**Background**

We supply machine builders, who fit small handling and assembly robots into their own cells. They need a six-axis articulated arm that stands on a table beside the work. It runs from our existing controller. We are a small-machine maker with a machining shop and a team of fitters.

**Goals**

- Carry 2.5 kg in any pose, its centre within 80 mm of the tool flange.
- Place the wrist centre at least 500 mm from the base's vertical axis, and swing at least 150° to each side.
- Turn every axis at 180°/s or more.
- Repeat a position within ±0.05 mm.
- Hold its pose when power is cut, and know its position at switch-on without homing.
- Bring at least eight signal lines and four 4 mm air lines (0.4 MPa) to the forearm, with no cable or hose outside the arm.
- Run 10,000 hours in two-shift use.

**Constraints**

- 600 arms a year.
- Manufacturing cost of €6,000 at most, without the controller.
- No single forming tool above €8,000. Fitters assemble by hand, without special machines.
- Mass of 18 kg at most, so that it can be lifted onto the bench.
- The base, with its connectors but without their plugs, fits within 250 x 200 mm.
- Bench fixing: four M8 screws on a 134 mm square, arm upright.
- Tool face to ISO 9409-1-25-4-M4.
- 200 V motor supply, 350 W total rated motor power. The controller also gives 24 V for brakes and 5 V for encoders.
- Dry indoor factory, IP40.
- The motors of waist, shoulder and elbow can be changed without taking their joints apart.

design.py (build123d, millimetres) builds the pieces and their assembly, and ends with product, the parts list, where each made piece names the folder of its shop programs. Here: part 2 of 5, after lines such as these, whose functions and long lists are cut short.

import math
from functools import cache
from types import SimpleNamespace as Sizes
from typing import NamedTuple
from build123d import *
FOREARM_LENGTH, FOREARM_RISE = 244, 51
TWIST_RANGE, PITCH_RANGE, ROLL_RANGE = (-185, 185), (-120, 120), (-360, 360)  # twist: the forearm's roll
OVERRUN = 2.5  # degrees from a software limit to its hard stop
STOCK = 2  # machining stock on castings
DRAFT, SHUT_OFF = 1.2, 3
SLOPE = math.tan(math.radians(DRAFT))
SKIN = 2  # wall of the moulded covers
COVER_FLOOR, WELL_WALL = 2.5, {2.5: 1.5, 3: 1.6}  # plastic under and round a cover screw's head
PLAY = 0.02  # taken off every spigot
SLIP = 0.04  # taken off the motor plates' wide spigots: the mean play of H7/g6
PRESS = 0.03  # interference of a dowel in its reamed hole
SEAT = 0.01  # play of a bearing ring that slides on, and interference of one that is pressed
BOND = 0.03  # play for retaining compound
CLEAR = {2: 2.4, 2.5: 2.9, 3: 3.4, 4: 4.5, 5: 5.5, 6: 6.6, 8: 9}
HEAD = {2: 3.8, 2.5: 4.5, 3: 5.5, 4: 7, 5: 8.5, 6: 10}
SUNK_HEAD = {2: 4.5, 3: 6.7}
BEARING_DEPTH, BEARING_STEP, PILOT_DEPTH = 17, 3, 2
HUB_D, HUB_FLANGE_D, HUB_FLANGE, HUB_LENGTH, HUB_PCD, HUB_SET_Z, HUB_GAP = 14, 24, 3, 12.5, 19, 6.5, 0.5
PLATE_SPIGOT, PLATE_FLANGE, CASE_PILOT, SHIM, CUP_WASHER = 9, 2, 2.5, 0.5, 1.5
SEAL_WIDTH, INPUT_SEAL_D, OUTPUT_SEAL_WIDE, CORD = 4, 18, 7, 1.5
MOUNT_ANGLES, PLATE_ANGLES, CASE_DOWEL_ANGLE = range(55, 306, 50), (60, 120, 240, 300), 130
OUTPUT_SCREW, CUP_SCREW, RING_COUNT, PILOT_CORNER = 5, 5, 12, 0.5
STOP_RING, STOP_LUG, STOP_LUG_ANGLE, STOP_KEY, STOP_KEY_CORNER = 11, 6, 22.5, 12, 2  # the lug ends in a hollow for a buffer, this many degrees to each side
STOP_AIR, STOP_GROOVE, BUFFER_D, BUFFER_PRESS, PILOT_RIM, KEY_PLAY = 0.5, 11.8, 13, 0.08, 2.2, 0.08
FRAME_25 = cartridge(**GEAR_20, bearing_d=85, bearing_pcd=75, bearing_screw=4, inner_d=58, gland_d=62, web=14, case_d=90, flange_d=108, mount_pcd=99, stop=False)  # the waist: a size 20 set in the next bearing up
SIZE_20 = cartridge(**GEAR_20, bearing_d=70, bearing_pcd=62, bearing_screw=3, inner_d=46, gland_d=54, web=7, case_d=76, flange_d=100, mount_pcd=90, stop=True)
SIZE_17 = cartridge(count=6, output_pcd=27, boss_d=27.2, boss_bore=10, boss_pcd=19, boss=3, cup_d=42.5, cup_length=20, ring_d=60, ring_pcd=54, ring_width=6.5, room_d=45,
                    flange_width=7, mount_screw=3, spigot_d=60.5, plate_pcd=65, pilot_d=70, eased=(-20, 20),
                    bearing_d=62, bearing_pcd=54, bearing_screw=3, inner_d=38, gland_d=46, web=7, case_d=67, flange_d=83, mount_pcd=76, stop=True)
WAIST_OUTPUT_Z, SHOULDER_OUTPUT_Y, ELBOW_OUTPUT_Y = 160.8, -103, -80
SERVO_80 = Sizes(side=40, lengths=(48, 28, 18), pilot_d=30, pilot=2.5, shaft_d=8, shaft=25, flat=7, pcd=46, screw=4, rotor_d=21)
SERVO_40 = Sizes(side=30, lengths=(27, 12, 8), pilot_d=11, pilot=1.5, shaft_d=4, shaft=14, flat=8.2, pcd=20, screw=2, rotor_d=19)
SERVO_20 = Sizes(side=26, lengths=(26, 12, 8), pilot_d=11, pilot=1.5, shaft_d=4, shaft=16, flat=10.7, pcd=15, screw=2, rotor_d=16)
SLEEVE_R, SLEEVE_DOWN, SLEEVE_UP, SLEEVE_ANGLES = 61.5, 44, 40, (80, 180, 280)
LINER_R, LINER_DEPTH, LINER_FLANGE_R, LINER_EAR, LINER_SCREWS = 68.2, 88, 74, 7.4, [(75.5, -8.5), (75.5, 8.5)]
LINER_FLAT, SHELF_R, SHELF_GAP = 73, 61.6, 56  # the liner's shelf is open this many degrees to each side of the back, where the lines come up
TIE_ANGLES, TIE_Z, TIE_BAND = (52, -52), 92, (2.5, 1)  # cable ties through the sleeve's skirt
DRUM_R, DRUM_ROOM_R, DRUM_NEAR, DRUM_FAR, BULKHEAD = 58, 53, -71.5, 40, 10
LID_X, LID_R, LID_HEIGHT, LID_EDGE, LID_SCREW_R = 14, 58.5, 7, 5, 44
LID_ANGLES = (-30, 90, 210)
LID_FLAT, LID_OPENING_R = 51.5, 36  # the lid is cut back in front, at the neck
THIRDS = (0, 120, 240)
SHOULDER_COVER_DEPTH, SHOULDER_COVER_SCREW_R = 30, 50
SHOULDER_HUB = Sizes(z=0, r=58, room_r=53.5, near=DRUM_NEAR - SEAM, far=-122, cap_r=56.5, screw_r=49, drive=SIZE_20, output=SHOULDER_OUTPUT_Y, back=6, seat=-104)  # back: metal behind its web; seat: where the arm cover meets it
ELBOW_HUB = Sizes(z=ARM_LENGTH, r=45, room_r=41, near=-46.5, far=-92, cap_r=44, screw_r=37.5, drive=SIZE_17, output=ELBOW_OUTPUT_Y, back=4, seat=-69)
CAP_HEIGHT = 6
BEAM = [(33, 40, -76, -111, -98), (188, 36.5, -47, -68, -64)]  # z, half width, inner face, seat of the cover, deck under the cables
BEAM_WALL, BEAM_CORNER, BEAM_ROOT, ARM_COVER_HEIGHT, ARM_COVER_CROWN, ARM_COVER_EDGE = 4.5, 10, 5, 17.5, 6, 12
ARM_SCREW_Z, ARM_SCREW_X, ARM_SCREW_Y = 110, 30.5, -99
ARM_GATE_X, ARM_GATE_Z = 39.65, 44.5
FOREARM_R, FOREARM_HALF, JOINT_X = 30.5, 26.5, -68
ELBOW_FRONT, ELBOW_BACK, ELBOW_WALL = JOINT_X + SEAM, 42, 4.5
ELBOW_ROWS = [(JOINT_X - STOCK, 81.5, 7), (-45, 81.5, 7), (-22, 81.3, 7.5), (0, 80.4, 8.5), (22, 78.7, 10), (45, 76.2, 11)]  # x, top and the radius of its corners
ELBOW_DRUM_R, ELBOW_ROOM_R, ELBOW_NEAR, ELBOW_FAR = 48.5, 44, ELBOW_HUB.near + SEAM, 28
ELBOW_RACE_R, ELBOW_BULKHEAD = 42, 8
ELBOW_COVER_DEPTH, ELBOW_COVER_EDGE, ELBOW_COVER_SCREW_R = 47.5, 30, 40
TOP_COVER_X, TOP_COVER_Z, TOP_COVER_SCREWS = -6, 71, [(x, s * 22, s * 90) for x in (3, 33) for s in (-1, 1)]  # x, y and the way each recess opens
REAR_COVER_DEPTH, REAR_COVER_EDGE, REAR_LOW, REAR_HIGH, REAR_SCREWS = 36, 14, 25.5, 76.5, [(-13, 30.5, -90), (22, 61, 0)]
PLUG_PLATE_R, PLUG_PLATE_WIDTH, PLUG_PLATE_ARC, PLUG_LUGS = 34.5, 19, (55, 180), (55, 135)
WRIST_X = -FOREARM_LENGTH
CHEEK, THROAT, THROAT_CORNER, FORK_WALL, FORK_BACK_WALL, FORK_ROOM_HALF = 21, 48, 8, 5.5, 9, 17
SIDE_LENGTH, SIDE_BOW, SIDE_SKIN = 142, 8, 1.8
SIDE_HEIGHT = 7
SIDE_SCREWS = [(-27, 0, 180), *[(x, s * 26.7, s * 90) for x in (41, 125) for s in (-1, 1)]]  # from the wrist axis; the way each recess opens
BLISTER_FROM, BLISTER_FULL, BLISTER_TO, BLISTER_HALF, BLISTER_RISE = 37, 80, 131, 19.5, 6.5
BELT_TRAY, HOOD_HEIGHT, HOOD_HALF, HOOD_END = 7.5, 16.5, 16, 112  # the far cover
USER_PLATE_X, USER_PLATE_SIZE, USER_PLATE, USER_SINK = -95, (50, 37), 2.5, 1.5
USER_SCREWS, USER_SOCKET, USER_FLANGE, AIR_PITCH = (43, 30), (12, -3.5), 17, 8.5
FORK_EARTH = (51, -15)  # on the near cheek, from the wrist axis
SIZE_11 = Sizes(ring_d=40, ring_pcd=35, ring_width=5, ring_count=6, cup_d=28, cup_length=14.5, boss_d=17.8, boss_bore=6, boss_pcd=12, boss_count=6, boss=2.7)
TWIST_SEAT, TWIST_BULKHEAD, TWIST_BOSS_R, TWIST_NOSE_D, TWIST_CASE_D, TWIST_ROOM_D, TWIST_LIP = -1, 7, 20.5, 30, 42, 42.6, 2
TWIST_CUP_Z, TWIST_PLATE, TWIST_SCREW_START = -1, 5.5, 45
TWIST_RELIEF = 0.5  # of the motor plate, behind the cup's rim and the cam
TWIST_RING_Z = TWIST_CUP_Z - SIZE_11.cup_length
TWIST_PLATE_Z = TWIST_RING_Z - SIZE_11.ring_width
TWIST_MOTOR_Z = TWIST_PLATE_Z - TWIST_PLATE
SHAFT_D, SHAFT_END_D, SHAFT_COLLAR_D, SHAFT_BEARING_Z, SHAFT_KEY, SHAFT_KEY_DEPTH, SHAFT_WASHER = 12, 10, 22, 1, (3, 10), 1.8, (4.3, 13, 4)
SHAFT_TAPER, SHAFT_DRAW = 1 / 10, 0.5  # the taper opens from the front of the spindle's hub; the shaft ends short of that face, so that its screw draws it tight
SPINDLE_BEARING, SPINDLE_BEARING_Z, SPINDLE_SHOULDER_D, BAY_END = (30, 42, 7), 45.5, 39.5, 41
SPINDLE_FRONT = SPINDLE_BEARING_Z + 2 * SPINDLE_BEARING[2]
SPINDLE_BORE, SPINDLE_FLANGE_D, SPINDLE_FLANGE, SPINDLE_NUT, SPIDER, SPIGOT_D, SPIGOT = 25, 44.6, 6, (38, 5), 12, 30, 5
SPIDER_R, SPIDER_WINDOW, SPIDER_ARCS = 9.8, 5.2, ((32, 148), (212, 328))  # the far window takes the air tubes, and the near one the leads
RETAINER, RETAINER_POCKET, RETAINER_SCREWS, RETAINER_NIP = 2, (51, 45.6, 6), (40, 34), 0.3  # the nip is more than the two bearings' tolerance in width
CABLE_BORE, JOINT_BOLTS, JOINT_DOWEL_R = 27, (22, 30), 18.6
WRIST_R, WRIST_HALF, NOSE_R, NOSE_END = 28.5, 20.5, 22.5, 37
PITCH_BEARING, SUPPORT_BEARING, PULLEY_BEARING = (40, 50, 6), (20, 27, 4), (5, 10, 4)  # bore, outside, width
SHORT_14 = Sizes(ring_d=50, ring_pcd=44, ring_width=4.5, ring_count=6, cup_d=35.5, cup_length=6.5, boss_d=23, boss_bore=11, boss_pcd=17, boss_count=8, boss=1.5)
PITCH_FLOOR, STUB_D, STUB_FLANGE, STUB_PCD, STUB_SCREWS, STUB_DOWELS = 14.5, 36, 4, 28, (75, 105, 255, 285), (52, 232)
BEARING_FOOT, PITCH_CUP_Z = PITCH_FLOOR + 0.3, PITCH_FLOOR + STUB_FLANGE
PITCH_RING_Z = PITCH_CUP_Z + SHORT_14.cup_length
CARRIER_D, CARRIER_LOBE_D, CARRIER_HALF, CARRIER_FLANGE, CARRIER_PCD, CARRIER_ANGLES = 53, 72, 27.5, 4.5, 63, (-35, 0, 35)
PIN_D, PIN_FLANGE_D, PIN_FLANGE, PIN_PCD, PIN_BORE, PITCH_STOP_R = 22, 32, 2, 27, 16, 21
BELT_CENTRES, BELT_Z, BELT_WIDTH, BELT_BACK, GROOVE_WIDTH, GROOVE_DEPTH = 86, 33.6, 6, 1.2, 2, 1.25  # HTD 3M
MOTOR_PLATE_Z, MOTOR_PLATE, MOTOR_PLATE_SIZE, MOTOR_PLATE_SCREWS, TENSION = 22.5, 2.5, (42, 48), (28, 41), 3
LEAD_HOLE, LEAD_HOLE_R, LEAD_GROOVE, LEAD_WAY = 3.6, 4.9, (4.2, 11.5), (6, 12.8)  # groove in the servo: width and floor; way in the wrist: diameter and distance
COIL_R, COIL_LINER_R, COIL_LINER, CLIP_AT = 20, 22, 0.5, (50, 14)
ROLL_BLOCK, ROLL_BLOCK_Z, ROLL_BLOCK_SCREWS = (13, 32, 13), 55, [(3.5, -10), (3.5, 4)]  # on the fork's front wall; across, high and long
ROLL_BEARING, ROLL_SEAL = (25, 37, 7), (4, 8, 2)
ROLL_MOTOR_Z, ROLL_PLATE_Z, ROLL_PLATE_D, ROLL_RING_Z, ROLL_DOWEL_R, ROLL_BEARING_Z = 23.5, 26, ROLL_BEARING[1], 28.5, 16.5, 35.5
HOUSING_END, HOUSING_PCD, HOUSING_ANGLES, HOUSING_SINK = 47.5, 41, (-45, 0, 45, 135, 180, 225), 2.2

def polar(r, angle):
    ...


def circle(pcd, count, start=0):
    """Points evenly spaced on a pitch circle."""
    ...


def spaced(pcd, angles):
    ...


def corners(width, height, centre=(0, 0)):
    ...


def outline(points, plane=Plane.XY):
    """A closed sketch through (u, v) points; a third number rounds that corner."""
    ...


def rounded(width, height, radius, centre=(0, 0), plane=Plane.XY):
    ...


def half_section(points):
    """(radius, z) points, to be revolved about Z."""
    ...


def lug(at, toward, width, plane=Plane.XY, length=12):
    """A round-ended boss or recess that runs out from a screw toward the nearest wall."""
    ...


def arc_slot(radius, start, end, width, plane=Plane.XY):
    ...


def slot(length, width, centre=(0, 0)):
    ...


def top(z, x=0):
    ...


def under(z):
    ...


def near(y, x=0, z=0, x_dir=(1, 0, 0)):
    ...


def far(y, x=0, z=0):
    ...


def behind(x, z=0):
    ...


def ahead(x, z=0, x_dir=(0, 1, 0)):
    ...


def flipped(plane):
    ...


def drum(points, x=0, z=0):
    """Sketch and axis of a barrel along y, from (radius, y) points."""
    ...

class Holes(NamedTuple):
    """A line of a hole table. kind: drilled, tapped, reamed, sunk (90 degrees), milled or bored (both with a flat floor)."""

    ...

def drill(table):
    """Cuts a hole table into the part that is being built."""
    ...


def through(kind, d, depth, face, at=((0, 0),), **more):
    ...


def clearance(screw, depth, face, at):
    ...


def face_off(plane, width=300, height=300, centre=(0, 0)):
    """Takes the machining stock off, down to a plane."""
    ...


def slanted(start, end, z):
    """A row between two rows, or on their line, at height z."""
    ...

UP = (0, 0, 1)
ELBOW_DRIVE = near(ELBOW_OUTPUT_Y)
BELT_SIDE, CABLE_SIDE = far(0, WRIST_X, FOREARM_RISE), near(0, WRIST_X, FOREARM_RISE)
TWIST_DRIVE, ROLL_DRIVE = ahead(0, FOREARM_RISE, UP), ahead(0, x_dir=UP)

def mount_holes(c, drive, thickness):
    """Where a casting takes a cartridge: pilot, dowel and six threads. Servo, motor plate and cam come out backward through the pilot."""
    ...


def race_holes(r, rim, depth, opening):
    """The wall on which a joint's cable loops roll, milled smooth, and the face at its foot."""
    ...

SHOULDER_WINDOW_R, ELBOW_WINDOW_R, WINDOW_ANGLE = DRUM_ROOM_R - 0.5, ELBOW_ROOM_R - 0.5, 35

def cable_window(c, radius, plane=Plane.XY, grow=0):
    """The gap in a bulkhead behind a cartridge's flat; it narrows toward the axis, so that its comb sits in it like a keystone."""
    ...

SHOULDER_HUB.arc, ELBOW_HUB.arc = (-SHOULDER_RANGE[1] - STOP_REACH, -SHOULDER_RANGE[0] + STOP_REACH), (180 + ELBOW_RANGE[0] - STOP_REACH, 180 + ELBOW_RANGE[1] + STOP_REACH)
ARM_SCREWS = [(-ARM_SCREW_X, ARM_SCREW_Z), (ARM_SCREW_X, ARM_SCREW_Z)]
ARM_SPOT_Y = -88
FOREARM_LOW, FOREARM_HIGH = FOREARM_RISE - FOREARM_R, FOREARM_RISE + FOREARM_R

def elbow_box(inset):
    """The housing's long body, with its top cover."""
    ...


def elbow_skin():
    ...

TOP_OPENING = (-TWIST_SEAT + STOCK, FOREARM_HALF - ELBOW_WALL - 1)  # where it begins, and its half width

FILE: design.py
@cache
def elbow_room():
    """Motor rooms and the bay in which the lines twist, with the bulkheads that carry the cartridge and the forearm's gear."""
    seat, lip = ELBOW_OUTPUT_Y - SIZE_17.mount_z, SIZE_17.pilot_d / 2 - STOCK
    back, (start, half) = seat + ELBOW_BULKHEAD, TOP_OPENING
    with BuildPart() as room:
        add(elbow_box(ELBOW_WALL))
        split(bisect_by=behind(-BAY_END))
        extrude(outline([(start, -half), (ELBOW_ROWS[-1][0], -half), (ELBOW_ROWS[-1][0], half), (start, half)], top(FOREARM_RISE)), FOREARM_R)
        for y, z, toward in REAR_SCREWS:
            extrude(lug((y, z), toward, 8, behind(ELBOW_BACK - 10)), 20, (1, 0, 0), mode=Mode.SUBTRACT)
        for x, y, toward in TOP_COVER_SCREWS:
            extrude(lug((x, y), toward, 8, top(TOP_COVER_Z - 8)), 20, UP, mode=Mode.SUBTRACT)
        revolve(*drum([(0, seat), (ELBOW_ROOM_R + 3, seat), (ELBOW_ROOM_R + 0.5, back), (0, back)]), mode=Mode.SUBTRACT)  # the bulkhead runs on through the bay
        with BuildPart():
            revolve(*drum([(0, ELBOW_NEAR - STOCK - 1), (ELBOW_RACE_R - STOCK, ELBOW_NEAR - STOCK - 1), (ELBOW_RACE_R - STOCK, seat - STOCK, 1.5), (lip, seat - STOCK), (lip, back), (ELBOW_ROOM_R, back, 3),
                           (ELBOW_ROOM_R, ELBOW_FAR + STOCK + 1), (0, ELBOW_FAR + STOCK + 1)]))
            extrude(cable_window(SIZE_17, ELBOW_WINDOW_R, ELBOW_DRIVE.offset(SIZE_17.mount_z + STOCK + 1)), -ELBOW_BULKHEAD - STOCK - 5)
            for a in (*[a + 90 for a in THIRDS], *PLUG_LUGS):
                extrude(lug(polar(ELBOW_COVER_SCREW_R, a), a, 9, far(ELBOW_FAR - 10)), 20, (0, 1, 0), mode=Mode.SUBTRACT)
        with BuildSketch(TWIST_DRIVE.offset(TWIST_SEAT - STOCK)):  # the lines pass under its corners
            Circle(TWIST_BOSS_R)
            with Locations((FOREARM_R - 6, 0)):
                Rectangle(2 * FOREARM_R, 2 * FOREARM_R)
            Circle(TWIST_NOSE_D / 2 - STOCK, mode=Mode.SUBTRACT)
        extrude(amount=TWIST_BULKHEAD + STOCK, mode=Mode.SUBTRACT)
        extrude(Face(Wire.make_circle(SPINDLE_SHOULDER_D / 2 - STOCK, TWIST_DRIVE.offset(BAY_END - 1))), 1 - ELBOW_ROWS[0][0] - BAY_END)
    return room.part


RETAINER_SEAT = TWIST_DRIVE.offset(SPINDLE_FRONT - RETAINER_NIP)
TWIST_SCREWS = circle(SIZE_11.ring_pcd, SIZE_11.ring_count, TWIST_SCREW_START)
TWIST_BACK = flipped(TWIST_DRIVE.offset(TWIST_SEAT))


def mirrored(points):
    """The same places, seen from the other side."""
    return [(x, -y) for x, y in points]


ELBOW_HOLES = {
    **race_holes(ELBOW_RACE_R, near(ELBOW_NEAR), ELBOW_OUTPUT_Y - SIZE_17.mount_z - ELBOW_NEAR, SIZE_17.pilot_d - 2 * STOCK),
    **mount_holes(SIZE_17, ELBOW_DRIVE, ELBOW_BULKHEAD + 0.5),
    "cover": Holes("tapped", 3, 6.5, far(ELBOW_FAR), spaced(2 * ELBOW_COVER_SCREW_R, [a + 90 for a in THIRDS])),
    "plug plate": Holes("tapped", 3, 6.5, far(ELBOW_FAR), spaced(2 * ELBOW_COVER_SCREW_R, PLUG_LUGS)),
    "rear": Holes("tapped", 3, 6.5, behind(ELBOW_BACK), [p[:2] for p in REAR_SCREWS]),
    "top": Holes("tapped", 2.5, 4.5, top(TOP_COVER_Z), [p[:2] for p in TOP_COVER_SCREWS]),
    "bearing seat": Holes("bored", SPINDLE_BEARING[1] + SEAT, 2 * SPINDLE_BEARING[2] - RETAINER_NIP, RETAINER_SEAT, lead=0.5, cored=SPINDLE_SHOULDER_D - 2 * STOCK),
    "shoulder": through("milled", SPINDLE_SHOULDER_D, SPINDLE_BEARING_Z - BAY_END, TWIST_DRIVE.offset(SPINDLE_BEARING_Z), cored=SPINDLE_SHOULDER_D - 2 * STOCK),
    "retainer": Holes("tapped", 3, 7, RETAINER_SEAT, corners(*RETAINER_SCREWS)),
    "gear pilot": through("bored", TWIST_NOSE_D, TWIST_BULKHEAD + 0.5, TWIST_DRIVE.offset(TWIST_SEAT + TWIST_BULKHEAD + 0.5), cored=TWIST_NOSE_D - 2 * STOCK),
    "gear room": Holes("milled", TWIST_ROOM_D, ELBOW_BACK + TWIST_SEAT, behind(ELBOW_BACK, FOREARM_RISE), cored=TWIST_NOSE_D - 2 * STOCK),
    "gear": through("tapped", 2.5, TWIST_BULKHEAD + 0.5, TWIST_BACK, mirrored(TWIST_SCREWS)),
}


def make_elbow_housing():
    with BuildPart() as housing:
        add(elbow_skin())
        add(elbow_room(), mode=Mode.SUBTRACT)
        face_off(near(ELBOW_NEAR))
        face_off(far(ELBOW_FAR))
        face_off(ahead(ELBOW_FRONT))
        face_off(behind(ELBOW_BACK), 100, 60, (0, REAR_LOW - 1 + 30))
        extrude(outline(corners(60, 60, (TOP_COVER_X + 30, 0)), top(TOP_COVER_Z)), FOREARM_HIGH - TOP_COVER_Z, mode=Mode.SUBTRACT)
        extrude(rounded(*RETAINER_POCKET, plane=RETAINER_SEAT), -ELBOW_FRONT - SPINDLE_FRONT + 1, mode=Mode.SUBTRACT)
        drill(ELBOW_HOLES)
    return housing.part


def side_outline(inset=0, plane=Plane.XY):
    """The forearm's side from the wrist axis: round in front, bowed behind."""
    r, end = FOREARM_R - inset, SIDE_LENGTH - inset
    edges = [Edge.make_three_point_arc((0, r), (-r, 0), (0, -r)), Edge.make_line((0, -r), (end - SIDE_BOW, -r)),
             Edge.make_three_point_arc((end - SIDE_BOW, -r), (end, 0), (end - SIDE_BOW, r)), Edge.make_line((end - SIDE_BOW, r), (0, r))]
    face = Face(Wire(edges))
    return face.fillet_2d(6 - inset, [v for v in face.vertices() if v.X > 1]).moved(plane.location)


def scallop(way):
    """Room for the output housing at one end of the pitch range."""
    tool = Vector(-1, 0, 0).rotate(Axis.Y, way * (PITCH_RANGE[1] + OVERRUN))
    return Plane(Vector(WRIST_X, 0, FOREARM_RISE) + tool * (NOSE_END - 1.5), (0, 1, 0), tool)


@cache
def fork_skin():
    middle, fall = top(FOREARM_RISE), FOREARM_R * SLOPE
    with BuildPart() as fork:
        extrude(side_outline(0, CABLE_SIDE), FOREARM_HALF + STOCK + 1, both=True)
        extrude(outline(corners(300, 2 * (FOREARM_HALF + STOCK + fall), (WRIST_X + 60, 0)), middle), FOREARM_R + 1, both=True, taper=DRAFT, mode=Mode.INTERSECT)
        half = FOREARM_HALF - 0.2
        neck = [(half, 0), (half - fall, FOREARM_R, 7), (fall - half, FOREARM_R, 7), (-half, 0), (fall - half, -FOREARM_R, 7), (half - fall, -FOREARM_R, 7)]
        extrude(outline(neck, behind(JOINT_X - 50, FOREARM_RISE)), 50 + STOCK + 0.5, (1, 0, 0))
        gap = [(WRIST_X - 40, 0), (WRIST_X + THROAT - STOCK, 0)]
        loft([rounded(gap[1][0] - gap[0][0] + 2 * grow, 2 * (CHEEK - STOCK + grow), THROAT_CORNER, ((gap[0][0] + gap[1][0]) / 2, 0), middle.offset(z))
              for z, grow in ((-FOREARM_R - 1, fall), (0, 0), (FOREARM_R + 1, fall))], ruled=True, mode=Mode.SUBTRACT)
        end = JOINT_X + STOCK + 0.5
        extrude(outline([(end, 0), (end - 0.8, 35), (end + 5, 35), (end + 5, -35), (end - 0.8, -35)], near(0, 0, FOREARM_RISE)), 35, both=True, mode=Mode.SUBTRACT)  # draft on the stock
        for way in (-1, 1):
            with Locations(scallop(way)):
                Cylinder(NOSE_R + 1, 30, align=(Align.CENTER, Align.CENTER, Align.MIN), mode=Mode.SUBTRACT)
    return fork.part


FORK_WINDOW = (74, 34, 6, (94, 0))  # from the wrist axis


@cache
def fork_room():
    """Room for the pitch motor and the cables, open to both sides and to the elbow."""
    front, back = WRIST_X + THROAT + FORK_WALL, JOINT_X - FORK_BACK_WALL
    with BuildPart() as room:
        extrude(rounded(2 * FORK_ROOM_HALF, 2 * (FOREARM_R - FORK_WALL), 3, plane=behind(front, FOREARM_RISE)), back - front)
        extrude(rounded(*FORK_WINDOW, CABLE_SIDE), FOREARM_HALF + STOCK + 1, both=True)
        with Locations(behind(JOINT_X - 2, FOREARM_RISE)):
            Cylinder(CABLE_BORE / 2 - 1.5, 18)
    return room.part


USER_FACE = top(FOREARM_HIGH - USER_SINK, USER_PLATE_X)
USER_POCKET, USER_WINDOW = (USER_PLATE_SIZE[0] + 0.6, USER_PLATE_SIZE[1] + 0.6, 3.5), (38, 26, 3, (0, 0))
MOTOR_POCKET = (MOTOR_PLATE_SIZE[0] + TENSION + 2, MOTOR_PLATE_SIZE[1] + 1, 3.5, (BELT_CENTRES, 0))
CHEEK_THICK = FOREARM_HALF - CHEEK
FORK_HOLES = {
    "carrier bore": through("bored", CARRIER_D, CHEEK_THICK, BELT_SIDE.offset(FOREARM_HALF), lead=0.3),
    "pin bore": through("bored", PIN_D, CHEEK_THICK, BELT_SIDE.offset(-CHEEK)),
    "carrier": through("tapped", 3, CHEEK_THICK, BELT_SIDE.offset(FOREARM_HALF), spaced(CARRIER_PCD, CARRIER_ANGLES)),
    "motor plate": through("tapped", 3, 5.6, BELT_SIDE.offset(MOTOR_PLATE_Z), corners(*MOTOR_PLATE_SCREWS, (BELT_CENTRES, 0))),
    "pin seat": Holes("milled", PIN_FLANGE_D + 0.4, PIN_FLANGE, CABLE_SIDE.offset(FOREARM_HALF), cored=PIN_D),
    "pin": through("tapped", 2, CHEEK_THICK - PIN_FLANGE, CABLE_SIDE.offset(FOREARM_HALF - PIN_FLANGE), circle(PIN_PCD, 3, 60)),
    "stop": through("reamed", 3 - PRESS, CHEEK_THICK, CABLE_SIDE.offset(FOREARM_HALF), [(-PITCH_STOP_R, 0)]),
    "clip": Holes("tapped", 2, 5, CABLE_SIDE.offset(FOREARM_HALF), [CLIP_AT]),
    "earth": Holes("tapped", 4, 6, CABLE_SIDE.offset(FOREARM_HALF), [FORK_EARTH]),
    "near front": through("tapped", 2.5, CHEEK_THICK + 2, CABLE_SIDE.offset(FOREARM_HALF), [p[:2] for p in SIDE_SCREWS[:3]]),
    "far front": through("tapped", 2.5, CHEEK_THICK + 2, BELT_SIDE.offset(FOREARM_HALF), [p[:2] for p in SIDE_SCREWS[1:3]]),
    **{f"{name} back": Holes("tapped", 2.5, 4.5, side.offset(FOREARM_HALF), [p[:2] for p in SIDE_SCREWS[3:]]) for name, side in (("far", BELT_SIDE), ("near", CABLE_SIDE))},
    "user front": through("tapped", 2.5, 6, USER_FACE, corners(*USER_SCREWS)[1:3]),
    "user back": Holes("tapped", 2.5, 4.5, USER_FACE, corners(*USER_SCREWS)[::3]),
    "joint": clearance(4, FORK_BACK_WALL + 0.5, behind(JOINT_X, FOREARM_RISE), corners(*JOINT_BOLTS)),
    "dowel": Holes("reamed", 3, 5.5, behind(JOINT_X, FOREARM_RISE), [(JOINT_DOWEL_R, 0)]),
    "spindle seat": Holes("bored", SPIGOT_D, SPIGOT + 0.3, behind(JOINT_X, FOREARM_RISE), lead=0.5, cored=CABLE_BORE - 3),
    "cable bore": through("milled", CABLE_BORE, FORK_BACK_WALL - SPIGOT - 0.3, behind(JOINT_X - SPIGOT - 0.3, FOREARM_RISE), cored=CABLE_BORE - 3),
    "plug seats": Holes("milled", 10, 1, ahead(WRIST_X + THROAT - 1, FOREARM_RISE), corners(*JOINT_BOLTS)),
    "roll block": clearance(3, FORK_WALL + 0.5, ahead(WRIST_X + THROAT, ROLL_BLOCK_Z), [(y, -z) for y, z in ROLL_BLOCK_SCREWS]),
    "access": through("drilled", 8, FORK_WALL + 0.5, ahead(WRIST_X + THROAT, FOREARM_RISE), corners(*JOINT_BOLTS)),  # for the driver
}


def make_forearm_fork():
    with BuildPart() as fork:
        add(fork_skin())
        add(fork_room(), mode=Mode.SUBTRACT)
        face_off(BELT_SIDE.offset(FOREARM_HALF), 400)
        face_off(CABLE_SIDE.offset(FOREARM_HALF), 400)
        extrude(rounded(2 * THROAT, 2 * CHEEK, THROAT_CORNER, (WRIST_X, 0), top(FOREARM_RISE)), FOREARM_R + 1, both=True, mode=Mode.SUBTRACT)
        face_off(behind(JOINT_X))
        extrude(rounded(*USER_POCKET, plane=USER_FACE), USER_SINK + 1, mode=Mode.SUBTRACT)
        extrude(rounded(*USER_WINDOW, USER_FACE), -FORK_WALL, mode=Mode.SUBTRACT)
        extrude(rounded(*MOTOR_POCKET, BELT_SIDE.offset(MOTOR_PLATE_Z)), FOREARM_HALF - MOTOR_PLATE_Z, mode=Mode.SUBTRACT)
        drill(FORK_HOLES)
    return fork.part


@cache
def wrist_skin():
    side = WRIST_HALF + STOCK
    with BuildPart() as wrist:
        revolve(outline([(0, 0), (0, NOSE_R), (0.5 - NOSE_END - STOCK, NOSE_R), (-NOSE_END - STOCK - 1.5, 0)]), Axis.X)
        revolve(*drum([(0, -side), (WRIST_R, -side), (WRIST_R + side * SLOPE, 0), (WRIST_R, side), (0, side)]))
    return wrist.part


PITCH_GROOVE = (PITCH_STOP_R, 180 + PITCH_RANGE[0] - OVERRUN, 180 + PITCH_RANGE[1] + OVERRUN, 3.4)
PITCH_GROOVE_DEPTH = 2.5
ROLL_BRAKE_END = ROLL_MOTOR_Z - sum(SERVO_20.lengths[:2])

WRIST_HOLES = {
    "plate seat": Holes("bored", ROLL_PLATE_D + SEAT, NOSE_END - ROLL_PLATE_Z, ROLL_DRIVE.offset(NOSE_END), lead=0.3),
    "lead way": Holes("milled", LEAD_WAY[0], ROLL_PLATE_Z - 8, ROLL_DRIVE.offset(ROLL_PLATE_Z), [(0, -LEAD_WAY[1])]),  # the ribbons lie in it while the servo slides home
    "motor room": Holes("milled", SERVO_20.side + 1, ROLL_PLATE_Z - ROLL_BRAKE_END + 0.5, ROLL_DRIVE.offset(ROLL_PLATE_Z)),
    "encoder room": Holes("milled", SERVO_20.side - 3, SERVO_20.lengths[2], ROLL_DRIVE.offset(ROLL_BRAKE_END - 0.5)),
    "housing": Holes("tapped", 2, 6.5, ROLL_DRIVE.offset(NOSE_END), spaced(HOUSING_PCD, HOUSING_ANGLES)),
    "dowel": Holes("reamed", 2 + BOND, 4, ROLL_DRIVE.offset(ROLL_PLATE_Z), [(ROLL_DOWEL_R, 0)]),
    "bearing seat": Holes("bored", PITCH_BEARING[1] + BOND, WRIST_HALF - BEARING_FOOT, far(WRIST_HALF), lead=0.3),
    "stub seat": Holes("milled", PITCH_BEARING[1] - 3, BEARING_FOOT - PITCH_FLOOR, far(BEARING_FOOT)),
    "stub": Holes("tapped", 3, 7, far(PITCH_FLOOR), spaced(STUB_PCD, STUB_SCREWS)),
    "stub dowels": Holes("reamed", 3, 3.3, far(PITCH_FLOOR), spaced(STUB_PCD, STUB_DOWELS)),
    "support seat": Holes("bored", SUPPORT_BEARING[1] + BOND, SUPPORT_BEARING[2], near(-WRIST_HALF), lead=0.3),
    "cable window": Holes("milled", SUPPORT_BEARING[1] - 2.5, 12, near(-WRIST_HALF)),
}


def make_wrist_body():
    with BuildPart() as wrist:
        add(wrist_skin())
        face_off(far(WRIST_HALF))
        face_off(near(-WRIST_HALF))
        face_off(ROLL_DRIVE.offset(NOSE_END))
        extrude(arc_slot(*PITCH_GROOVE, near(-WRIST_HALF)), PITCH_GROOVE_DEPTH, (0, 1, 0), mode=Mode.SUBTRACT)  # for the stop pin
        drill(WRIST_HOLES)
    return wrist.part


# ================================================================ moulded covers: the rim lies on z = 0
def screw_wells(screws, screw, height, open_side=False):
    """Sinks a well for each screw head, with its hole, into the cover that is being built."""
    width = HEAD[screw] + 0.9
    for x, y, toward in screws:
        well = lug((x, y), toward, width, top(COVER_FLOOR)) if open_side else Face(Wire.make_circle(width / 2, Plane((x, y, COVER_FLOOR))))
        extrude(well, height, UP, taper=-DRAFT, mode=Mode.SUBTRACT)
    drill({"screws": clearance(screw, COVER_FLOOR, top(COVER_FLOOR), [p[:2] for p in screws])})


def cover_room(inside, screws, screw, height):
    """A cover's inside, less a wall round each well, which runs out to the cover's side if the screw names a way."""
    width = HEAD[screw] + 0.9 + 2 * WELL_WALL[screw]
    feet = [Face(Wire.make_circle(width / 2, Plane((x, y, -0.5)))) if toward is None else lug((x, y), toward, width, top(-0.5)) for x, y, toward in screws]
    with BuildPart() as room:
        add(inside)
        extrude(feet, height + 1, UP, taper=-DRAFT, mode=Mode.SUBTRACT)
        fillet([e for e in room.edges(Select.NEW) if (e @ 0.5).Z > 0.1], SKIN / 2)
    return room.part


def shell_cover(shape, skin, screws, screw, height, open_side=True):
    """shape(inset) gives the outside, and inset by the wall the inside."""
    outside, room = shape(0), cover_room(shape(skin), screws, screw, height)
    with BuildPart() as cover:
        add(outside)
        add(room, mode=Mode.SUBTRACT)
        screw_wells(screws, screw, height, open_side)
    return cover.part


def round_cover(r, top_r, height, edge, screw_r, start=0, open_side=False):
    def shape(inset):
        return lathe([(0, 0), (r - inset, 0), (top_r - inset, height - inset, edge - inset), (0, height - inset)])

    return shell_cover(shape, SKIN, [(*polar(screw_r, start + a), start + a) for a in THIRDS], 3, height, open_side)


def make_shoulder_cap():
    return round_cover(SHOULDER_HUB.cap_r, SHOULDER_HUB.cap_r - 0.3, CAP_HEIGHT, 3.5, SHOULDER_HUB.screw_r)


def make_elbow_cap():
    return round_cover(ELBOW_HUB.cap_r, ELBOW_HUB.cap_r - 0.3, CAP_HEIGHT, 3, ELBOW_HUB.screw_r)


def lid_shape(inset):
    edge = split(disc(2 * (LID_R - inset)), behind(inset - LID_FLAT))
    with BuildPart() as lid:
        extrude(edge.face().fillet_2d(12 - inset, edge.vertices().group_by(Axis.X)[0]), LID_HEIGHT - inset, UP, taper=2)
        fillet(lid.edges().group_by(Axis.Z)[-1], LID_EDGE - inset)
    return lid.part


def make_turret_lid():
    return shell_cover(lid_shape, SKIN, [(*polar(LID_SCREW_R, a), None) for a in LID_ANGLES], 3, LID_HEIGHT, False)


def make_shoulder_motor_cover():
    return round_cover(DRUM_R - 0.2, DRUM_R - 1.2, SHOULDER_COVER_DEPTH, 9, SHOULDER_COVER_SCREW_R)


def make_elbow_motor_cover():
    return round_cover(ELBOW_DRUM_R - 1.2, ELBOW_DRUM_R - 2.4, ELBOW_COVER_DEPTH, ELBOW_COVER_EDGE, ELBOW_COVER_SCREW_R, 90, open_side=True)


def rear_shape(inset):
    """The elbow's tail: its top runs on down, its bottom rises, and its end is well rounded."""
    share, fall = 1 - inset / REAR_COVER_DEPTH, FOREARM_HALF * SLOPE / 2
    half, low, high = FOREARM_HALF - inset, REAR_LOW + fall + inset, REAR_HIGH - fall - inset
    rows = [(half, low, high, 7 - inset, ELBOW_ROWS[-1][2] - inset, 0), (half - 2 * share, low + 3 * share, high - 4 * share, 16 - inset, 16 - inset, REAR_COVER_DEPTH - inset)]
    with BuildPart() as tail:
        loft([outline([(y, z0, foot), (y, z1, corner), (-y, z1, corner), (-y, z0, foot)], top(depth)) for y, z0, z1, foot, corner, depth in rows], ruled=True)
        fillet(tail.edges().group_by(Axis.Z)[-1], REAR_COVER_EDGE - inset)
    return tail.part


def make_elbow_rear_cover():
    return shell_cover(rear_shape, SKIN, REAR_SCREWS, 3, REAR_COVER_DEPTH)


def top_shape(inset):
    """The elbow housing's own outline, above the cover's seat."""
    front, back = TOP_COVER_X + 0.2 + inset, ELBOW_BACK - inset
    with BuildPart() as lid:
        extrude(outline(corners(back - front, 60, ((front + back) / 2, 0))), FOREARM_HIGH - TOP_COVER_Z, taper=DRAFT)
        add(elbow_box(inset).moved(Pos(0, 0, -TOP_COVER_Z)), mode=Mode.INTERSECT)
    return lid.part


def make_elbow_top_cover():
    """Lies over the forearm's gear."""
    return shell_cover(top_shape, SKIN, TOP_COVER_SCREWS, 2.5, FOREARM_HIGH - TOP_COVER_Z)


def side_shape(inset):
    """A flat tray with a long blister, which is a barrel about a line under the tray."""
    radius = (BLISTER_HALF**2 + BLISTER_RISE**2) / (2 * BLISTER_RISE)
    nose = ((BLISTER_FULL - BLISTER_FROM) ** 2 + BLISTER_RISE**2) / (2 * BLISTER_RISE)
    centre, tail = SIDE_HEIGHT + BLISTER_RISE - radius, BLISTER_TO - BLISTER_HALF
    crown = SIDE_HEIGHT + BLISTER_RISE - inset
    with BuildPart() as blister:
        with BuildSketch(Plane.XZ):
            with BuildLine():
                front = CenterArc((BLISTER_FULL, crown + inset - nose), nose - inset, 90, 21)
                back = CenterArc((tail, centre), radius - inset, 0, 90)
                Line((BLISTER_FULL, crown), (tail, crown))
                Polyline(front @ 1, ((front @ 1).X, centre), back @ 0)
            make_face()
        revolve(axis=Axis((0, 0, centre), (1, 0, 0)))
        split(bisect_by=top(SIDE_HEIGHT - inset - 0.5))
    with BuildPart() as tray:
        extrude(side_outline(inset), SIDE_HEIGHT - inset, UP, taper=2)
        fillet(tray.edges().group_by(Axis.Z)[-1], 3.8 - inset)
        add(blister.part)
    return tray.part


def belt_shape(inset):
    """A flat tray with a round-ended hood over the belt and its pulleys."""
    with BuildPart() as hood:
        extrude(slot(HOOD_END, 2 * (HOOD_HALF - inset), (HOOD_END / 2, 0)), HOOD_HEIGHT - inset, UP, taper=2)
        fillet(hood.edges().group_by(Axis.Z)[-1], 3.8 - inset)
    with BuildPart() as tray:
        extrude(side_outline(inset), BELT_TRAY - inset, UP, taper=2)
        fillet(tray.edges().group_by(Axis.Z)[-1], 3.8 - inset)
        add(hood.part)
        fillet(tray.edges(Select.NEW), 1 + inset)
    return tray.part


def make_side_cover():
    return shell_cover(side_shape, SIDE_SKIN, SIDE_SCREWS, 2.5, SIDE_HEIGHT)


def make_belt_cover():
    """The forearm's far side, where the pitch gear leaves no room for a front screw."""
    return shell_cover(belt_shape, SIDE_SKIN, SIDE_SCREWS[1:], 2.5, BELT_TRAY)


def arm_cover_section(z, inset):
    """Across the arm cover: a bowed crown that rounds over into two drafted sides."""
    _, half, _, seat, _ = slanted(*BEAM, z)
    radius = (half**2 + ARM_COVER_CROWN**2) / (2 * ARM_COVER_CROWN) - inset
    half, crown = half - inset, seat - ARM_COVER_HEIGHT + inset
    eave = [(s * (half - 0.4), crown + radius - math.sqrt(radius**2 - (half - 0.4) ** 2)) for s in (1, -1)]
    with BuildSketch() as section:
        with BuildLine():
            ThreePointArc(eave[0], (0, crown), eave[1])
            Polyline(eave[1], (-half, seat), (half, seat), eave[0])
        make_face()
        fillet(section.vertices().group_by(Axis.Y)[0], ARM_COVER_EDGE - inset)
    return section.face().moved(top(z).location)


def hub_clearance(hub):
    """What the arm cover leaves free round a hub; it leans, for the mould to shut on."""
    r, lean = hub.r + 0.15, math.tan(math.radians(SHUT_OFF))
    return drum([(0, hub.seat + 10), (r - 10 * lean, hub.seat + 10), (r + 30 * lean, hub.seat - 30), (0, hub.seat - 30)], 0, hub.z)


def make_arm_cover():
    """In the upper arm's frame; it leaves its mould along -y. Each screw lies in a recess, on a post whose foot stands on a spot face."""
    crown = slanted(*BEAM, ARM_SCREW_Z)[3] - ARM_COVER_HEIGHT
    with BuildPart() as room:
        loft([arm_cover_section(row[0], SKIN) for row in BEAM])
        for x, z in ARM_SCREWS:
            extrude(lug((x, z), 0 if x > 0 else 180, 9.4, near(ARM_SCREW_Y + SKIN)), ARM_SCREW_Y + SKIN - crown, (0, -1, 0), taper=-DRAFT, mode=Mode.SUBTRACT)
    with BuildPart() as cover:
        loft([arm_cover_section(row[0], 0) for row in BEAM])
        add(room.part, mode=Mode.SUBTRACT)
        for hub in (SHOULDER_HUB, ELBOW_HUB):
            revolve(*hub_clearance(hub), mode=Mode.SUBTRACT)
        for x, z in ARM_SCREWS:
            revolve(*drum([(0, ARM_SPOT_Y), (3.4, ARM_SPOT_Y), (3.65, ARM_SCREW_Y + 1), (0, ARM_SCREW_Y + 1)], x, z))
            revolve(*drum([(0, ARM_SPOT_Y + 3), (CLEAR[3] / 2, ARM_SPOT_Y + 3), (CLEAR[3] / 2 + 0.1, ARM_SCREW_Y), (3.1, ARM_SCREW_Y), (3.35, crown), (0, crown)], x, z), mode=Mode.SUBTRACT)
        split(bisect_by=ahead(ARM_GATE_X))  # a small flat at the gate
    return cover.part


TIE_HOLES = {f"tie {a}": through("drilled", 3, SKIN + 1, Plane((*polar(SLEEVE_R, a), TIE_Z - WAIST_OUTPUT_Z - FRAME_25.flange_front), UP, (*polar(1, a), 0))) for a in TIE_ANGLES}


def moulded_sleeve():
    r, up, down = SLEEVE_R, SLEEVE_UP * SLOPE / 2, SLEEVE_DOWN * SLOPE / 2
    with BuildPart() as sleeve:
        revolve(half_section([(FRAME_25.case_d / 2 + 1, 0), (r - SKIN - 2 * down, 0, 1), (r - SKIN - down, -SLEEVE_DOWN), (r - down, -SLEEVE_DOWN), (r, 0), (r - up, SLEEVE_UP), (r - SKIN - up + 0.3, SLEEVE_UP),
                              (r - SKIN - 2 * up + 0.3, SKIN, 1), (FRAME_25.case_d / 2 + 1.1, SKIN)]))
        drill({"screws": clearance(3, SKIN, top(SKIN), spaced(FRAME_25.mount_pcd, SLEEVE_ANGLES))})
    return sleeve.part


def make_waist_sleeve():
    """The inner wall on which the waist's cable loops roll."""
    with BuildPart() as sleeve:
        add(moulded_sleeve())
        drill(TIE_HOLES)
    return sleeve.part


LINER_HOLES = {"screws": clearance(2, SKIN, under(0), LINER_SCREWS), "heads": Holes("sunk", SUNK_HEAD[2], 0, under(0), LINER_SCREWS)}


def liner_r(z):
    return LINER_R - z * SLOPE / 2


def make_waist_liner():
    """The outer wall on which the waist's loops roll, and the shelf under their fixed legs; it hangs by its flange, z = 0, in the base's rim.

    The gap to the sleeve, under 7, is narrower than any two neighbouring lines, so that they can't cross."""
    shelf, end = LINER_DEPTH - SKIN, liner_r(LINER_DEPTH)
    with BuildPart() as liner:
        revolve(half_section([(LINER_R, 0), (LINER_FLANGE_R, 0), (LINER_FLANGE_R, SKIN), (liner_r(SKIN) + SKIN, SKIN, SKIN / 2), (end + SKIN, LINER_DEPTH, 1), (end, LINER_DEPTH)]))
        ledge = half_section([(SHELF_R + 0.1, shelf), (end + 1, shelf), (end + 1, LINER_DEPTH), (SHELF_R, LINER_DEPTH)])
        revolve(ledge.rotate(Axis.Z, SHELF_GAP), revolution_arc=360 - 2 * SHELF_GAP)
        fillet([e for e in liner.edges(Select.NEW).filter_by(GeomType.CIRCLE) if abs((e @ 0.5).Z - shelf) < 0.1], SKIN / 2)
        with Locations(*LINER_SCREWS):
            Cylinder(LINER_EAR / 2, SKIN, align=(Align.CENTER, Align.CENTER, Align.MIN))
        split(bisect_by=behind(-LINER_FLAT))  # for the gate's vestige
        drill(LINER_HOLES)
    return liner.part


# ================================================================ turned pieces: a half section about Z, then a hole table
def lathe(section, table=None):
    with BuildPart() as piece:
        revolve(half_section(section))
        drill(table or {})
    return piece.part


def gear_case_section(c):
    lip, seat, gland, pilot = -0.2 if c.stop else 3 - BEARING_DEPTH, -BEARING_DEPTH, c.gland_d / 2 + CORD + 0.1, (c.pilot_d - PLAY) / 2
    mouth = max(c.room_d, c.inner_d + 2) / 2  # clear of the bearing's inner ring
    step = [(c.room_d / 2, seat - 5), (mouth, seat - 5)] if mouth > c.room_d / 2 else []
    return [(c.bearing_d / 2 + 0.4, lip), (c.case_d / 2 - 0.4, lip), (c.case_d / 2, lip - 0.4), (c.case_d / 2, c.flange_front), (c.flange_d / 2 - 0.2, c.flange_front), (c.flange_d / 2, c.flange_front - 0.2),
            (c.flange_d / 2, c.mount_z), (pilot, c.mount_z), (pilot, c.case_back + 0.4), (pilot - 0.4, c.case_back), (c.spigot_d / 2 + 0.5, c.case_back), (c.spigot_d / 2, c.case_back + 1.2), (c.spigot_d / 2, c.plate_front + 0.3),
            (c.ring_d / 2, c.plate_front + 0.3), (c.ring_d / 2, c.ring_front), (c.room_d / 2, c.ring_front), *step,
            (mouth, seat - 0.8 * CORD), (gland, seat - 0.8 * CORD), (gland, seat), (c.bearing_d / 2, seat), (c.bearing_d / 2, lip - 0.4)]


def bearing_screws(c):
    return circle(c.bearing_pcd, c.count, 180 / c.count)


def ring_screws(c):
    return circle(c.ring_pcd, RING_COUNT, 180 / RING_COUNT)


def gear_case_holes(c):
    mounts, sink = spaced(c.mount_pcd, MOUNT_ANGLES), c.mount_screw + 0.2
    return {
        "bearing": Holes("tapped", c.bearing_screw, 9 if c.stop else 11.5, top(-BEARING_DEPTH), bearing_screws(c)),
        "ring": Holes("tapped", 3, 7.5, under(c.ring_front), ring_screws(c)),
        "plate": Holes("tapped", 2.5, 7, under(c.case_back), spaced(c.plate_pcd, PLATE_ANGLES)),
        "heads": Holes("milled", HEAD[c.mount_screw] + 0.5, sink, top(c.flange_front), mounts),
        "mount": clearance(c.mount_screw, c.flange_width, under(c.mount_z), mounts),
        "dowel": through("reamed", 3 - PRESS, c.flange_width, under(c.mount_z), spaced(c.mount_pcd, [-CASE_DOWEL_ANGLE])),
    } | ({"sleeve": through("tapped", 3, c.flange_width, under(c.mount_z), spaced(c.mount_pcd, SLEEVE_ANGLES))} if c is FRAME_25 else {})


def with_flats(c, section, table):
    with BuildPart() as piece:
        add(lathe(section, table))
        for angle, distance in c.flats:
            split(bisect_by=Plane(polar(distance, angle), z_dir=(*polar(1, angle), 0)), keep=Keep.BOTTOM)
    return piece.part


KEY_FOOT = -BEARING_STEP - 0.2


def make_gear_case(c):
    """Carries the output bearing at one end and the rigid ring at the other. At shoulder and elbow its rim ends in keys, which take the stop ring's torque."""
    with BuildPart() as case:
        add(with_flats(c, gear_case_section(c), gear_case_holes(c)))
        if c.stop:
            with BuildSketch(top(KEY_FOOT)):
                Circle(c.case_d / 2 + 1)
                with Locations(*[Rot(0, 0, a) * Pos(c.bearing_d / 2, 0) for a in c.keys]):
                    Rectangle(10, STOP_KEY - 2 * KEY_PLAY, mode=Mode.SUBTRACT)
            extrude(amount=-KEY_FOOT, mode=Mode.SUBTRACT)
    return case.part


def stop_ring_section(c):
    inner, outer = c.stop_r - STOP_RING / 2, c.stop_r + STOP_RING / 2
    return [(inner + 0.2, STOP_LUG), (outer - 0.2, STOP_LUG), (outer, STOP_LUG - 0.2), (outer, -BEARING_STEP), (inner, -BEARING_STEP), (inner, STOP_LUG - 0.2)]


def stop_ring_holes(c):
    return {"screws": clearance(3, BEARING_STEP, top(0), bearing_screws(c)), "heads": Holes("sunk", SUNK_HEAD[3], 0, top(0), bearing_screws(c))}


def notch_floor(c):
    return c.bearing_d / 2 - 0.6 - STOP_KEY_CORNER


LUG_HOLLOW = BUFFER_D + 0.2


def make_stop_ring(c):
    """Lies on the bearing under its screws, and is keyed to the gear case: a blow on its lug, 260 N m at most, puts 160 MPa on the keys' flanks and none on the bearing."""
    with BuildPart() as ring:
        revolve(half_section(stop_ring_section(c)))
        extrude(arc_slot(c.stop_r, STOP_LUG_ANGLE, 360 - STOP_LUG_ANGLE, LUG_HOLLOW), STOP_LUG, UP, mode=Mode.SUBTRACT)
        for a in c.keys:
            extrude(rounded(12, STOP_KEY, STOP_KEY_CORNER, (notch_floor(c) + 6, 0)).rotate(Axis.Z, a), BEARING_STEP, (0, 0, -1), mode=Mode.SUBTRACT)
        drill(stop_ring_holes(c))
    return ring.part


BUFFER_R = (BUFFER_D + BUFFER_PRESS) / 2
BUFFER_SECTION = [(0, 0), (BUFFER_R - 0.4, 0), (BUFFER_R, -0.4), (BUFFER_R, 0.4 - STOP_LUG), (BUFFER_R - 0.4, -STOP_LUG), (0, -STOP_LUG)]


def make_stop_buffer():
    """Pressed into the end of a stop groove, which is narrower than it."""
    return lathe(BUFFER_SECTION)


def motor_plate_section(c):
    r, rim, groove, seal = (c.spigot_d - SLIP) / 2, c.pilot_d / 2 - 0.3, c.spigot_d / 2 - 0.8 * CORD, c.plate_front - SEAL_WIDTH
    return [(INPUT_SEAL_D / 2 + 0.4, c.plate_front), (r - 0.3, c.plate_front), (r, c.plate_front - 0.3), (r, c.plate_front - 0.9), (groove, c.plate_front - 0.9), (groove, c.plate_front - 2.9), (r, c.plate_front - 2.9),
            (r, c.case_back), (rim, c.case_back), (rim, c.plate_back + 0.4), (rim - 0.4, c.plate_back),
            (SERVO_80.pilot_d / 2 + 0.4, c.plate_back), (SERVO_80.pilot_d / 2, c.plate_back + 0.4), (SERVO_80.pilot_d / 2, c.plate_back + SERVO_80.pilot), (6, c.plate_back + SERVO_80.pilot),
            (6, seal), (INPUT_SEAL_D / 2, seal), (INPUT_SEAL_D / 2, c.plate_front - 0.4)]


def motor_plate_holes(c):
    return {
        "case": clearance(2.5, PLATE_FLANGE, under(c.plate_back), spaced(c.plate_pcd, PLATE_ANGLES)),
        "motor": Holes("tapped", 4, 6, under(c.plate_back), circle(SERVO_80.pcd, 2, -45)),  # blind: the grease room lies behind
    }


def make_motor_plate(c):
    """Closes the grease room and carries the servo; its screws are reached under the motor cover."""
    return with_flats(c, motor_plate_section(c), motor_plate_holes(c))


HUB_R, SHAFT_R = (HUB_D - PLAY) / 2, SERVO_80.shaft_d / 2
HUB_FLOOR = SIZE_20.plate_back - SHIM + SERVO_80.shaft - SIZE_20.ring_back
CAM_HUB_SECTION = [(CLEAR[3] / 2, HUB_LENGTH), (HUB_R - 0.5, HUB_LENGTH), (HUB_R, HUB_LENGTH - 0.5), (HUB_R, 0), (HUB_FLANGE_D / 2, 0), (HUB_FLANGE_D / 2, -HUB_FLANGE), (SHAFT_R + 0.3, -HUB_FLANGE), (SHAFT_R, 0.3 - HUB_FLANGE),
                   (SHAFT_R, HUB_FLOOR), (CLEAR[3] / 2, HUB_FLOOR)]
CAM_HUB_HOLES = {"cam": through("tapped", 2.5, HUB_FLANGE, under(-HUB_FLANGE), circle(HUB_PCD, 3, 60)), "set screw": through("tapped", 3, 4.5, behind(HUB_D / 2, HUB_SET_Z))}


def make_cam_hub():
    """An end screw draws its floor onto the shaft's end, and a set screw keys it to the flat. z = 0 is the face that the cam is screwed to."""
    return lathe(CAM_HUB_SECTION, CAM_HUB_HOLES)


TWIST_R, TWIST_RING_R, TWIST_NOSE_R, TWIST_NOSE_END = TWIST_CASE_D / 2, SIZE_11.ring_d / 2, (TWIST_NOSE_D - PLAY) / 2, TWIST_SEAT + TWIST_BULKHEAD - 0.5
TWIST_BORE_R, TWIST_CUP_R, TWIST_CASE_BACK = (SUPPORT_BEARING[1] + SEAT) / 2, SIZE_11.cup_d / 2 + 0.7, TWIST_RING_Z - TWIST_LIP
TWIST_CASE_SECTION = [(TWIST_BORE_R, TWIST_NOSE_END), (TWIST_NOSE_R - 0.5, TWIST_NOSE_END), (TWIST_NOSE_R, TWIST_NOSE_END - 0.5), (TWIST_NOSE_R, TWIST_SEAT), (TWIST_R - 0.5, TWIST_SEAT), (TWIST_R, TWIST_SEAT - 0.5),
                      (TWIST_R, TWIST_CASE_BACK), (TWIST_RING_R + 0.3, TWIST_CASE_BACK), (TWIST_RING_R, TWIST_CASE_BACK + 0.3), (TWIST_RING_R, TWIST_RING_Z), (TWIST_CUP_R, TWIST_RING_Z), (TWIST_CUP_R, TWIST_CUP_Z - 1.5),
                      (TWIST_BORE_R, TWIST_CUP_Z - 0.3)]
TWIST_CASE_HOLES = {"screws": clearance(2.5, TWIST_SEAT - TWIST_RING_Z, under(TWIST_RING_Z), mirrored(TWIST_SCREWS))}


def make_forearm_gear_case():
    """Its nose centres it in the bulkhead, and the shaft's sealed bearing floats in that nose; it meets the rigid ring in liquid gasket."""
    return lathe(TWIST_CASE_SECTION, TWIST_CASE_HOLES)


TWIST_PLATE_FRONT, TWIST_SEAL_Z, TWIST_PILOT_R, TWIST_SEAL_R = TWIST_PLATE_Z + TWIST_LIP, TWIST_MOTOR_Z + SERVO_40.pilot, SERVO_40.pilot_d / 2, ROLL_SEAL[1] / 2
TWIST_PLATE_FLOOR = TWIST_PLATE_Z - TWIST_RELIEF
TWIST_PLATE_SECTION = [(TWIST_RING_R + 0.3, TWIST_PLATE_FRONT), (TWIST_R, TWIST_PLATE_FRONT), (TWIST_R, TWIST_MOTOR_Z + 0.4), (TWIST_R - 0.4, TWIST_MOTOR_Z), (TWIST_PILOT_R + 0.3, TWIST_MOTOR_Z),
                       (TWIST_PILOT_R, TWIST_MOTOR_Z + 0.3), (TWIST_PILOT_R, TWIST_SEAL_Z), (TWIST_SEAL_R + 0.3, TWIST_SEAL_Z), (TWIST_SEAL_R, TWIST_SEAL_Z + 0.3), (TWIST_SEAL_R, TWIST_SEAL_Z + ROLL_SEAL[2]),
                       (3, TWIST_SEAL_Z + ROLL_SEAL[2]), (3, TWIST_PLATE_FLOOR), (TWIST_CUP_R, TWIST_PLATE_FLOOR), (TWIST_CUP_R, TWIST_PLATE_Z), (TWIST_RING_R, TWIST_PLATE_Z), (TWIST_RING_R, TWIST_PLATE_FRONT - 0.3)]
TWIST_PLATE_HOLES = {
    "screws": clearance(2.5, TWIST_PLATE, top(TWIST_PLATE_Z), TWIST_SCREWS),
    "motor": clearance(2, TWIST_PLATE - TWIST_RELIEF, top(TWIST_PLATE_FLOOR), circle(SERVO_40.pcd, 4, 45)),
    "motor heads": Holes("sunk", SUNK_HEAD[2], 0, top(TWIST_PLATE_FLOOR), circle(SERVO_40.pcd, 4, 45)),
}


def make_forearm_motor_plate():
    """Closes the grease room, and centres the servo on the rigid ring."""
    return lathe(TWIST_PLATE_SECTION, TWIST_PLATE_HOLES)


SPINDLE_END, SPINDLE_BACK, FLANGE_FOOT = SPIGOT - JOINT_X, SPINDLE_BEARING_Z - SPINDLE_NUT[1] - 1, -JOINT_X - SPINDLE_FLANGE
SPIDER_Z, SHAFT_END, SHAFT_FOOT = SPINDLE_END - SPIDER, SPINDLE_END - SHAFT_DRAW, TWIST_CUP_Z - 2
TAPER_FOOT = SPINDLE_END - (SHAFT_D - SHAFT_END_D) / SHAFT_TAPER
SHAFT_SEAT_R, SHAFT_PILOT_R, SHAFT_SEAT_END = (SUPPORT_BEARING[0] + SEAT) / 2, (SIZE_11.boss_bore - PLAY) / 2, SHAFT_BEARING_Z + SUPPORT_BEARING[2] + 0.5


def on_taper(z):
    """A (radius, z) point of the taper on which the shaft sits in the spindle."""
    return ((SHAFT_END_D + (SPINDLE_END - z) * SHAFT_TAPER) / 2, z)


SHAFT_SECTION = [(0, SHAFT_END), (SHAFT_END_D / 2 - 0.5, SHAFT_END), on_taper(SHAFT_END - 0.5), on_taper(TAPER_FOOT), (SHAFT_D / 2, SHAFT_SEAT_END + 3), (SHAFT_SEAT_R - 0.5, SHAFT_SEAT_END),
                 (SHAFT_SEAT_R, SHAFT_SEAT_END - 0.5), (SHAFT_SEAT_R, SHAFT_BEARING_Z), (SHAFT_COLLAR_D / 2, SHAFT_BEARING_Z), (SHAFT_COLLAR_D / 2, TWIST_CUP_Z + 0.3), (SHAFT_COLLAR_D / 2 - 0.3, TWIST_CUP_Z),
                 (SHAFT_PILOT_R, TWIST_CUP_Z), (SHAFT_PILOT_R, SHAFT_FOOT + 0.4), (SHAFT_PILOT_R - 0.4, SHAFT_FOOT), (0, SHAFT_FOOT)]
SHAFT_HOLES = {"cup": Holes("tapped", 3, 6, under(TWIST_CUP_Z), circle(SIZE_11.boss_pcd, SIZE_11.boss_count)), "end": Holes("tapped", 4, 8, top(SHAFT_END))}
KEY_SEAT = Plane((SHAFT_END_D / 2 - SHAFT_KEY_DEPTH, 0, (SPIDER_Z + SHAFT_END) / 2), UP, (1, 0, 0))


def key_outline(plane=Plane.XY):
    return slot(SHAFT_KEY[1] - SHAFT_KEY[0], SHAFT_KEY[0]).moved(plane.location)


def make_forearm_shaft():
    """Takes the cup's torque to the spindle without play, on a taper that its end screw draws tight (3 N m); a DIN 6885 key clocks it."""
    with BuildPart() as shaft:
        add(lathe(SHAFT_SECTION, SHAFT_HOLES))
        extrude(key_outline(KEY_SEAT), SHAFT_KEY[0], (1, 0, 0), mode=Mode.SUBTRACT)
    return shaft.part


SPINDLE_R, SPIGOT_R, SPINDLE_FLANGE_R, SPINDLE_SHOULDER_R = (SPINDLE_BEARING[0] - SEAT) / 2, (SPIGOT_D - PLAY) / 2, SPINDLE_FLANGE_D / 2, 16.2
SPINDLE_RELIEF, KEYWAY_R = (28.5, SPINDLE_BEARING_Z - 1, SPINDLE_BEARING_Z + 0.5), SHAFT_END_D / 2 + 1.4  # relief behind the nut's thread: diameter, from and to
SPINDLE_SECTION = [(SHAFT_END_D / 2 + 0.2, SPINDLE_END), (SPIGOT_R - 0.5, SPINDLE_END), (SPIGOT_R, SPINDLE_END - 0.5), (SPIGOT_R, -JOINT_X), (SPINDLE_FLANGE_R - 0.3, -JOINT_X), (SPINDLE_FLANGE_R, -JOINT_X - 0.3),
                   (SPINDLE_FLANGE_R, FLANGE_FOOT + 0.3), (SPINDLE_FLANGE_R - 0.3, FLANGE_FOOT), (SPINDLE_SHOULDER_R, FLANGE_FOOT), (SPINDLE_SHOULDER_R, SPINDLE_FRONT), (SPINDLE_R, SPINDLE_FRONT),
                   (SPINDLE_R, SPINDLE_RELIEF[2]), (SPINDLE_RELIEF[0] / 2, SPINDLE_RELIEF[2]), (SPINDLE_RELIEF[0] / 2, SPINDLE_RELIEF[1]), (SPINDLE_R, SPINDLE_RELIEF[1]), (SPINDLE_R, SPINDLE_BACK + 0.6),
                   (SPINDLE_R - 0.6, SPINDLE_BACK), (SPINDLE_BORE / 2 + 0.8, SPINDLE_BACK), (SPINDLE_BORE / 2, SPINDLE_BACK + 2), (SPINDLE_BORE / 2, SPIDER_Z), (on_taper(SPIDER_Z)[0] + 0.2, SPIDER_Z),
                   on_taper(SPIDER_Z + 0.2), on_taper(SPINDLE_END - 0.2)]
SPINDLE_HOLES = {"fork": through("tapped", 4, SPINDLE_FLANGE, top(-JOINT_X), corners(*JOINT_BOLTS[::-1])), "dowel": through("reamed", 3 - PRESS, SPINDLE_FLANGE, top(-JOINT_X), [(0, JOINT_DOWEL_R)])}

def make_forearm_spindle():
    """Carries the fork in two angular contact bearings, back to back, which its nut preloads; the lines pass its hub through two windows."""
    with BuildPart() as spindle:
        add(lathe(SPINDLE_SECTION, SPINDLE_HOLES))
        for arc in SPIDER_ARCS:
            extrude(arc_slot(SPIDER_R, *arc, SPIDER_WINDOW, top(SPIDER_Z)), SPIDER, UP, mode=Mode.SUBTRACT)
        extrude(outline(corners(KEYWAY_R, SHAFT_KEY[0] + PLAY, (KEYWAY_R / 2, 0)), top(SPIDER_Z)), SPIDER, UP, mode=Mode.SUBTRACT)
    return spindle.part


CARRIER_TOP, BEARING_TOP, CARRIER_BORE = FOREARM_HALF + CARRIER_FLANGE, BEARING_FOOT + PITCH_BEARING[2], STUB_D + 1
CARRIER_R, JOURNAL_R = (CARRIER_D - PLAY) / 2, (PITCH_BEARING[0] - SEAT) / 2
CARRIER_SECTION = [(SHORT_14.ring_d / 2 + 0.3, CARRIER_TOP), (CARRIER_LOBE_D / 2, CARRIER_TOP), (CARRIER_LOBE_D / 2, FOREARM_HALF), (CARRIER_R, FOREARM_HALF), (CARRIER_R, BEARING_TOP + 0.8), (CARRIER_R - 0.3, BEARING_TOP + 0.5),
                   (JOURNAL_R + 1.5, BEARING_TOP + 0.5), (JOURNAL_R + 1.5, BEARING_TOP), (JOURNAL_R, BEARING_TOP), (JOURNAL_R, BEARING_FOOT + 0.6), (JOURNAL_R - 0.4, BEARING_FOOT + 0.2), (CARRIER_BORE / 2, BEARING_FOOT + 0.2),
                   (CARRIER_BORE / 2, PITCH_RING_Z), (SHORT_14.ring_d / 2, PITCH_RING_Z), (SHORT_14.ring_d / 2, CARRIER_TOP - 0.3)]
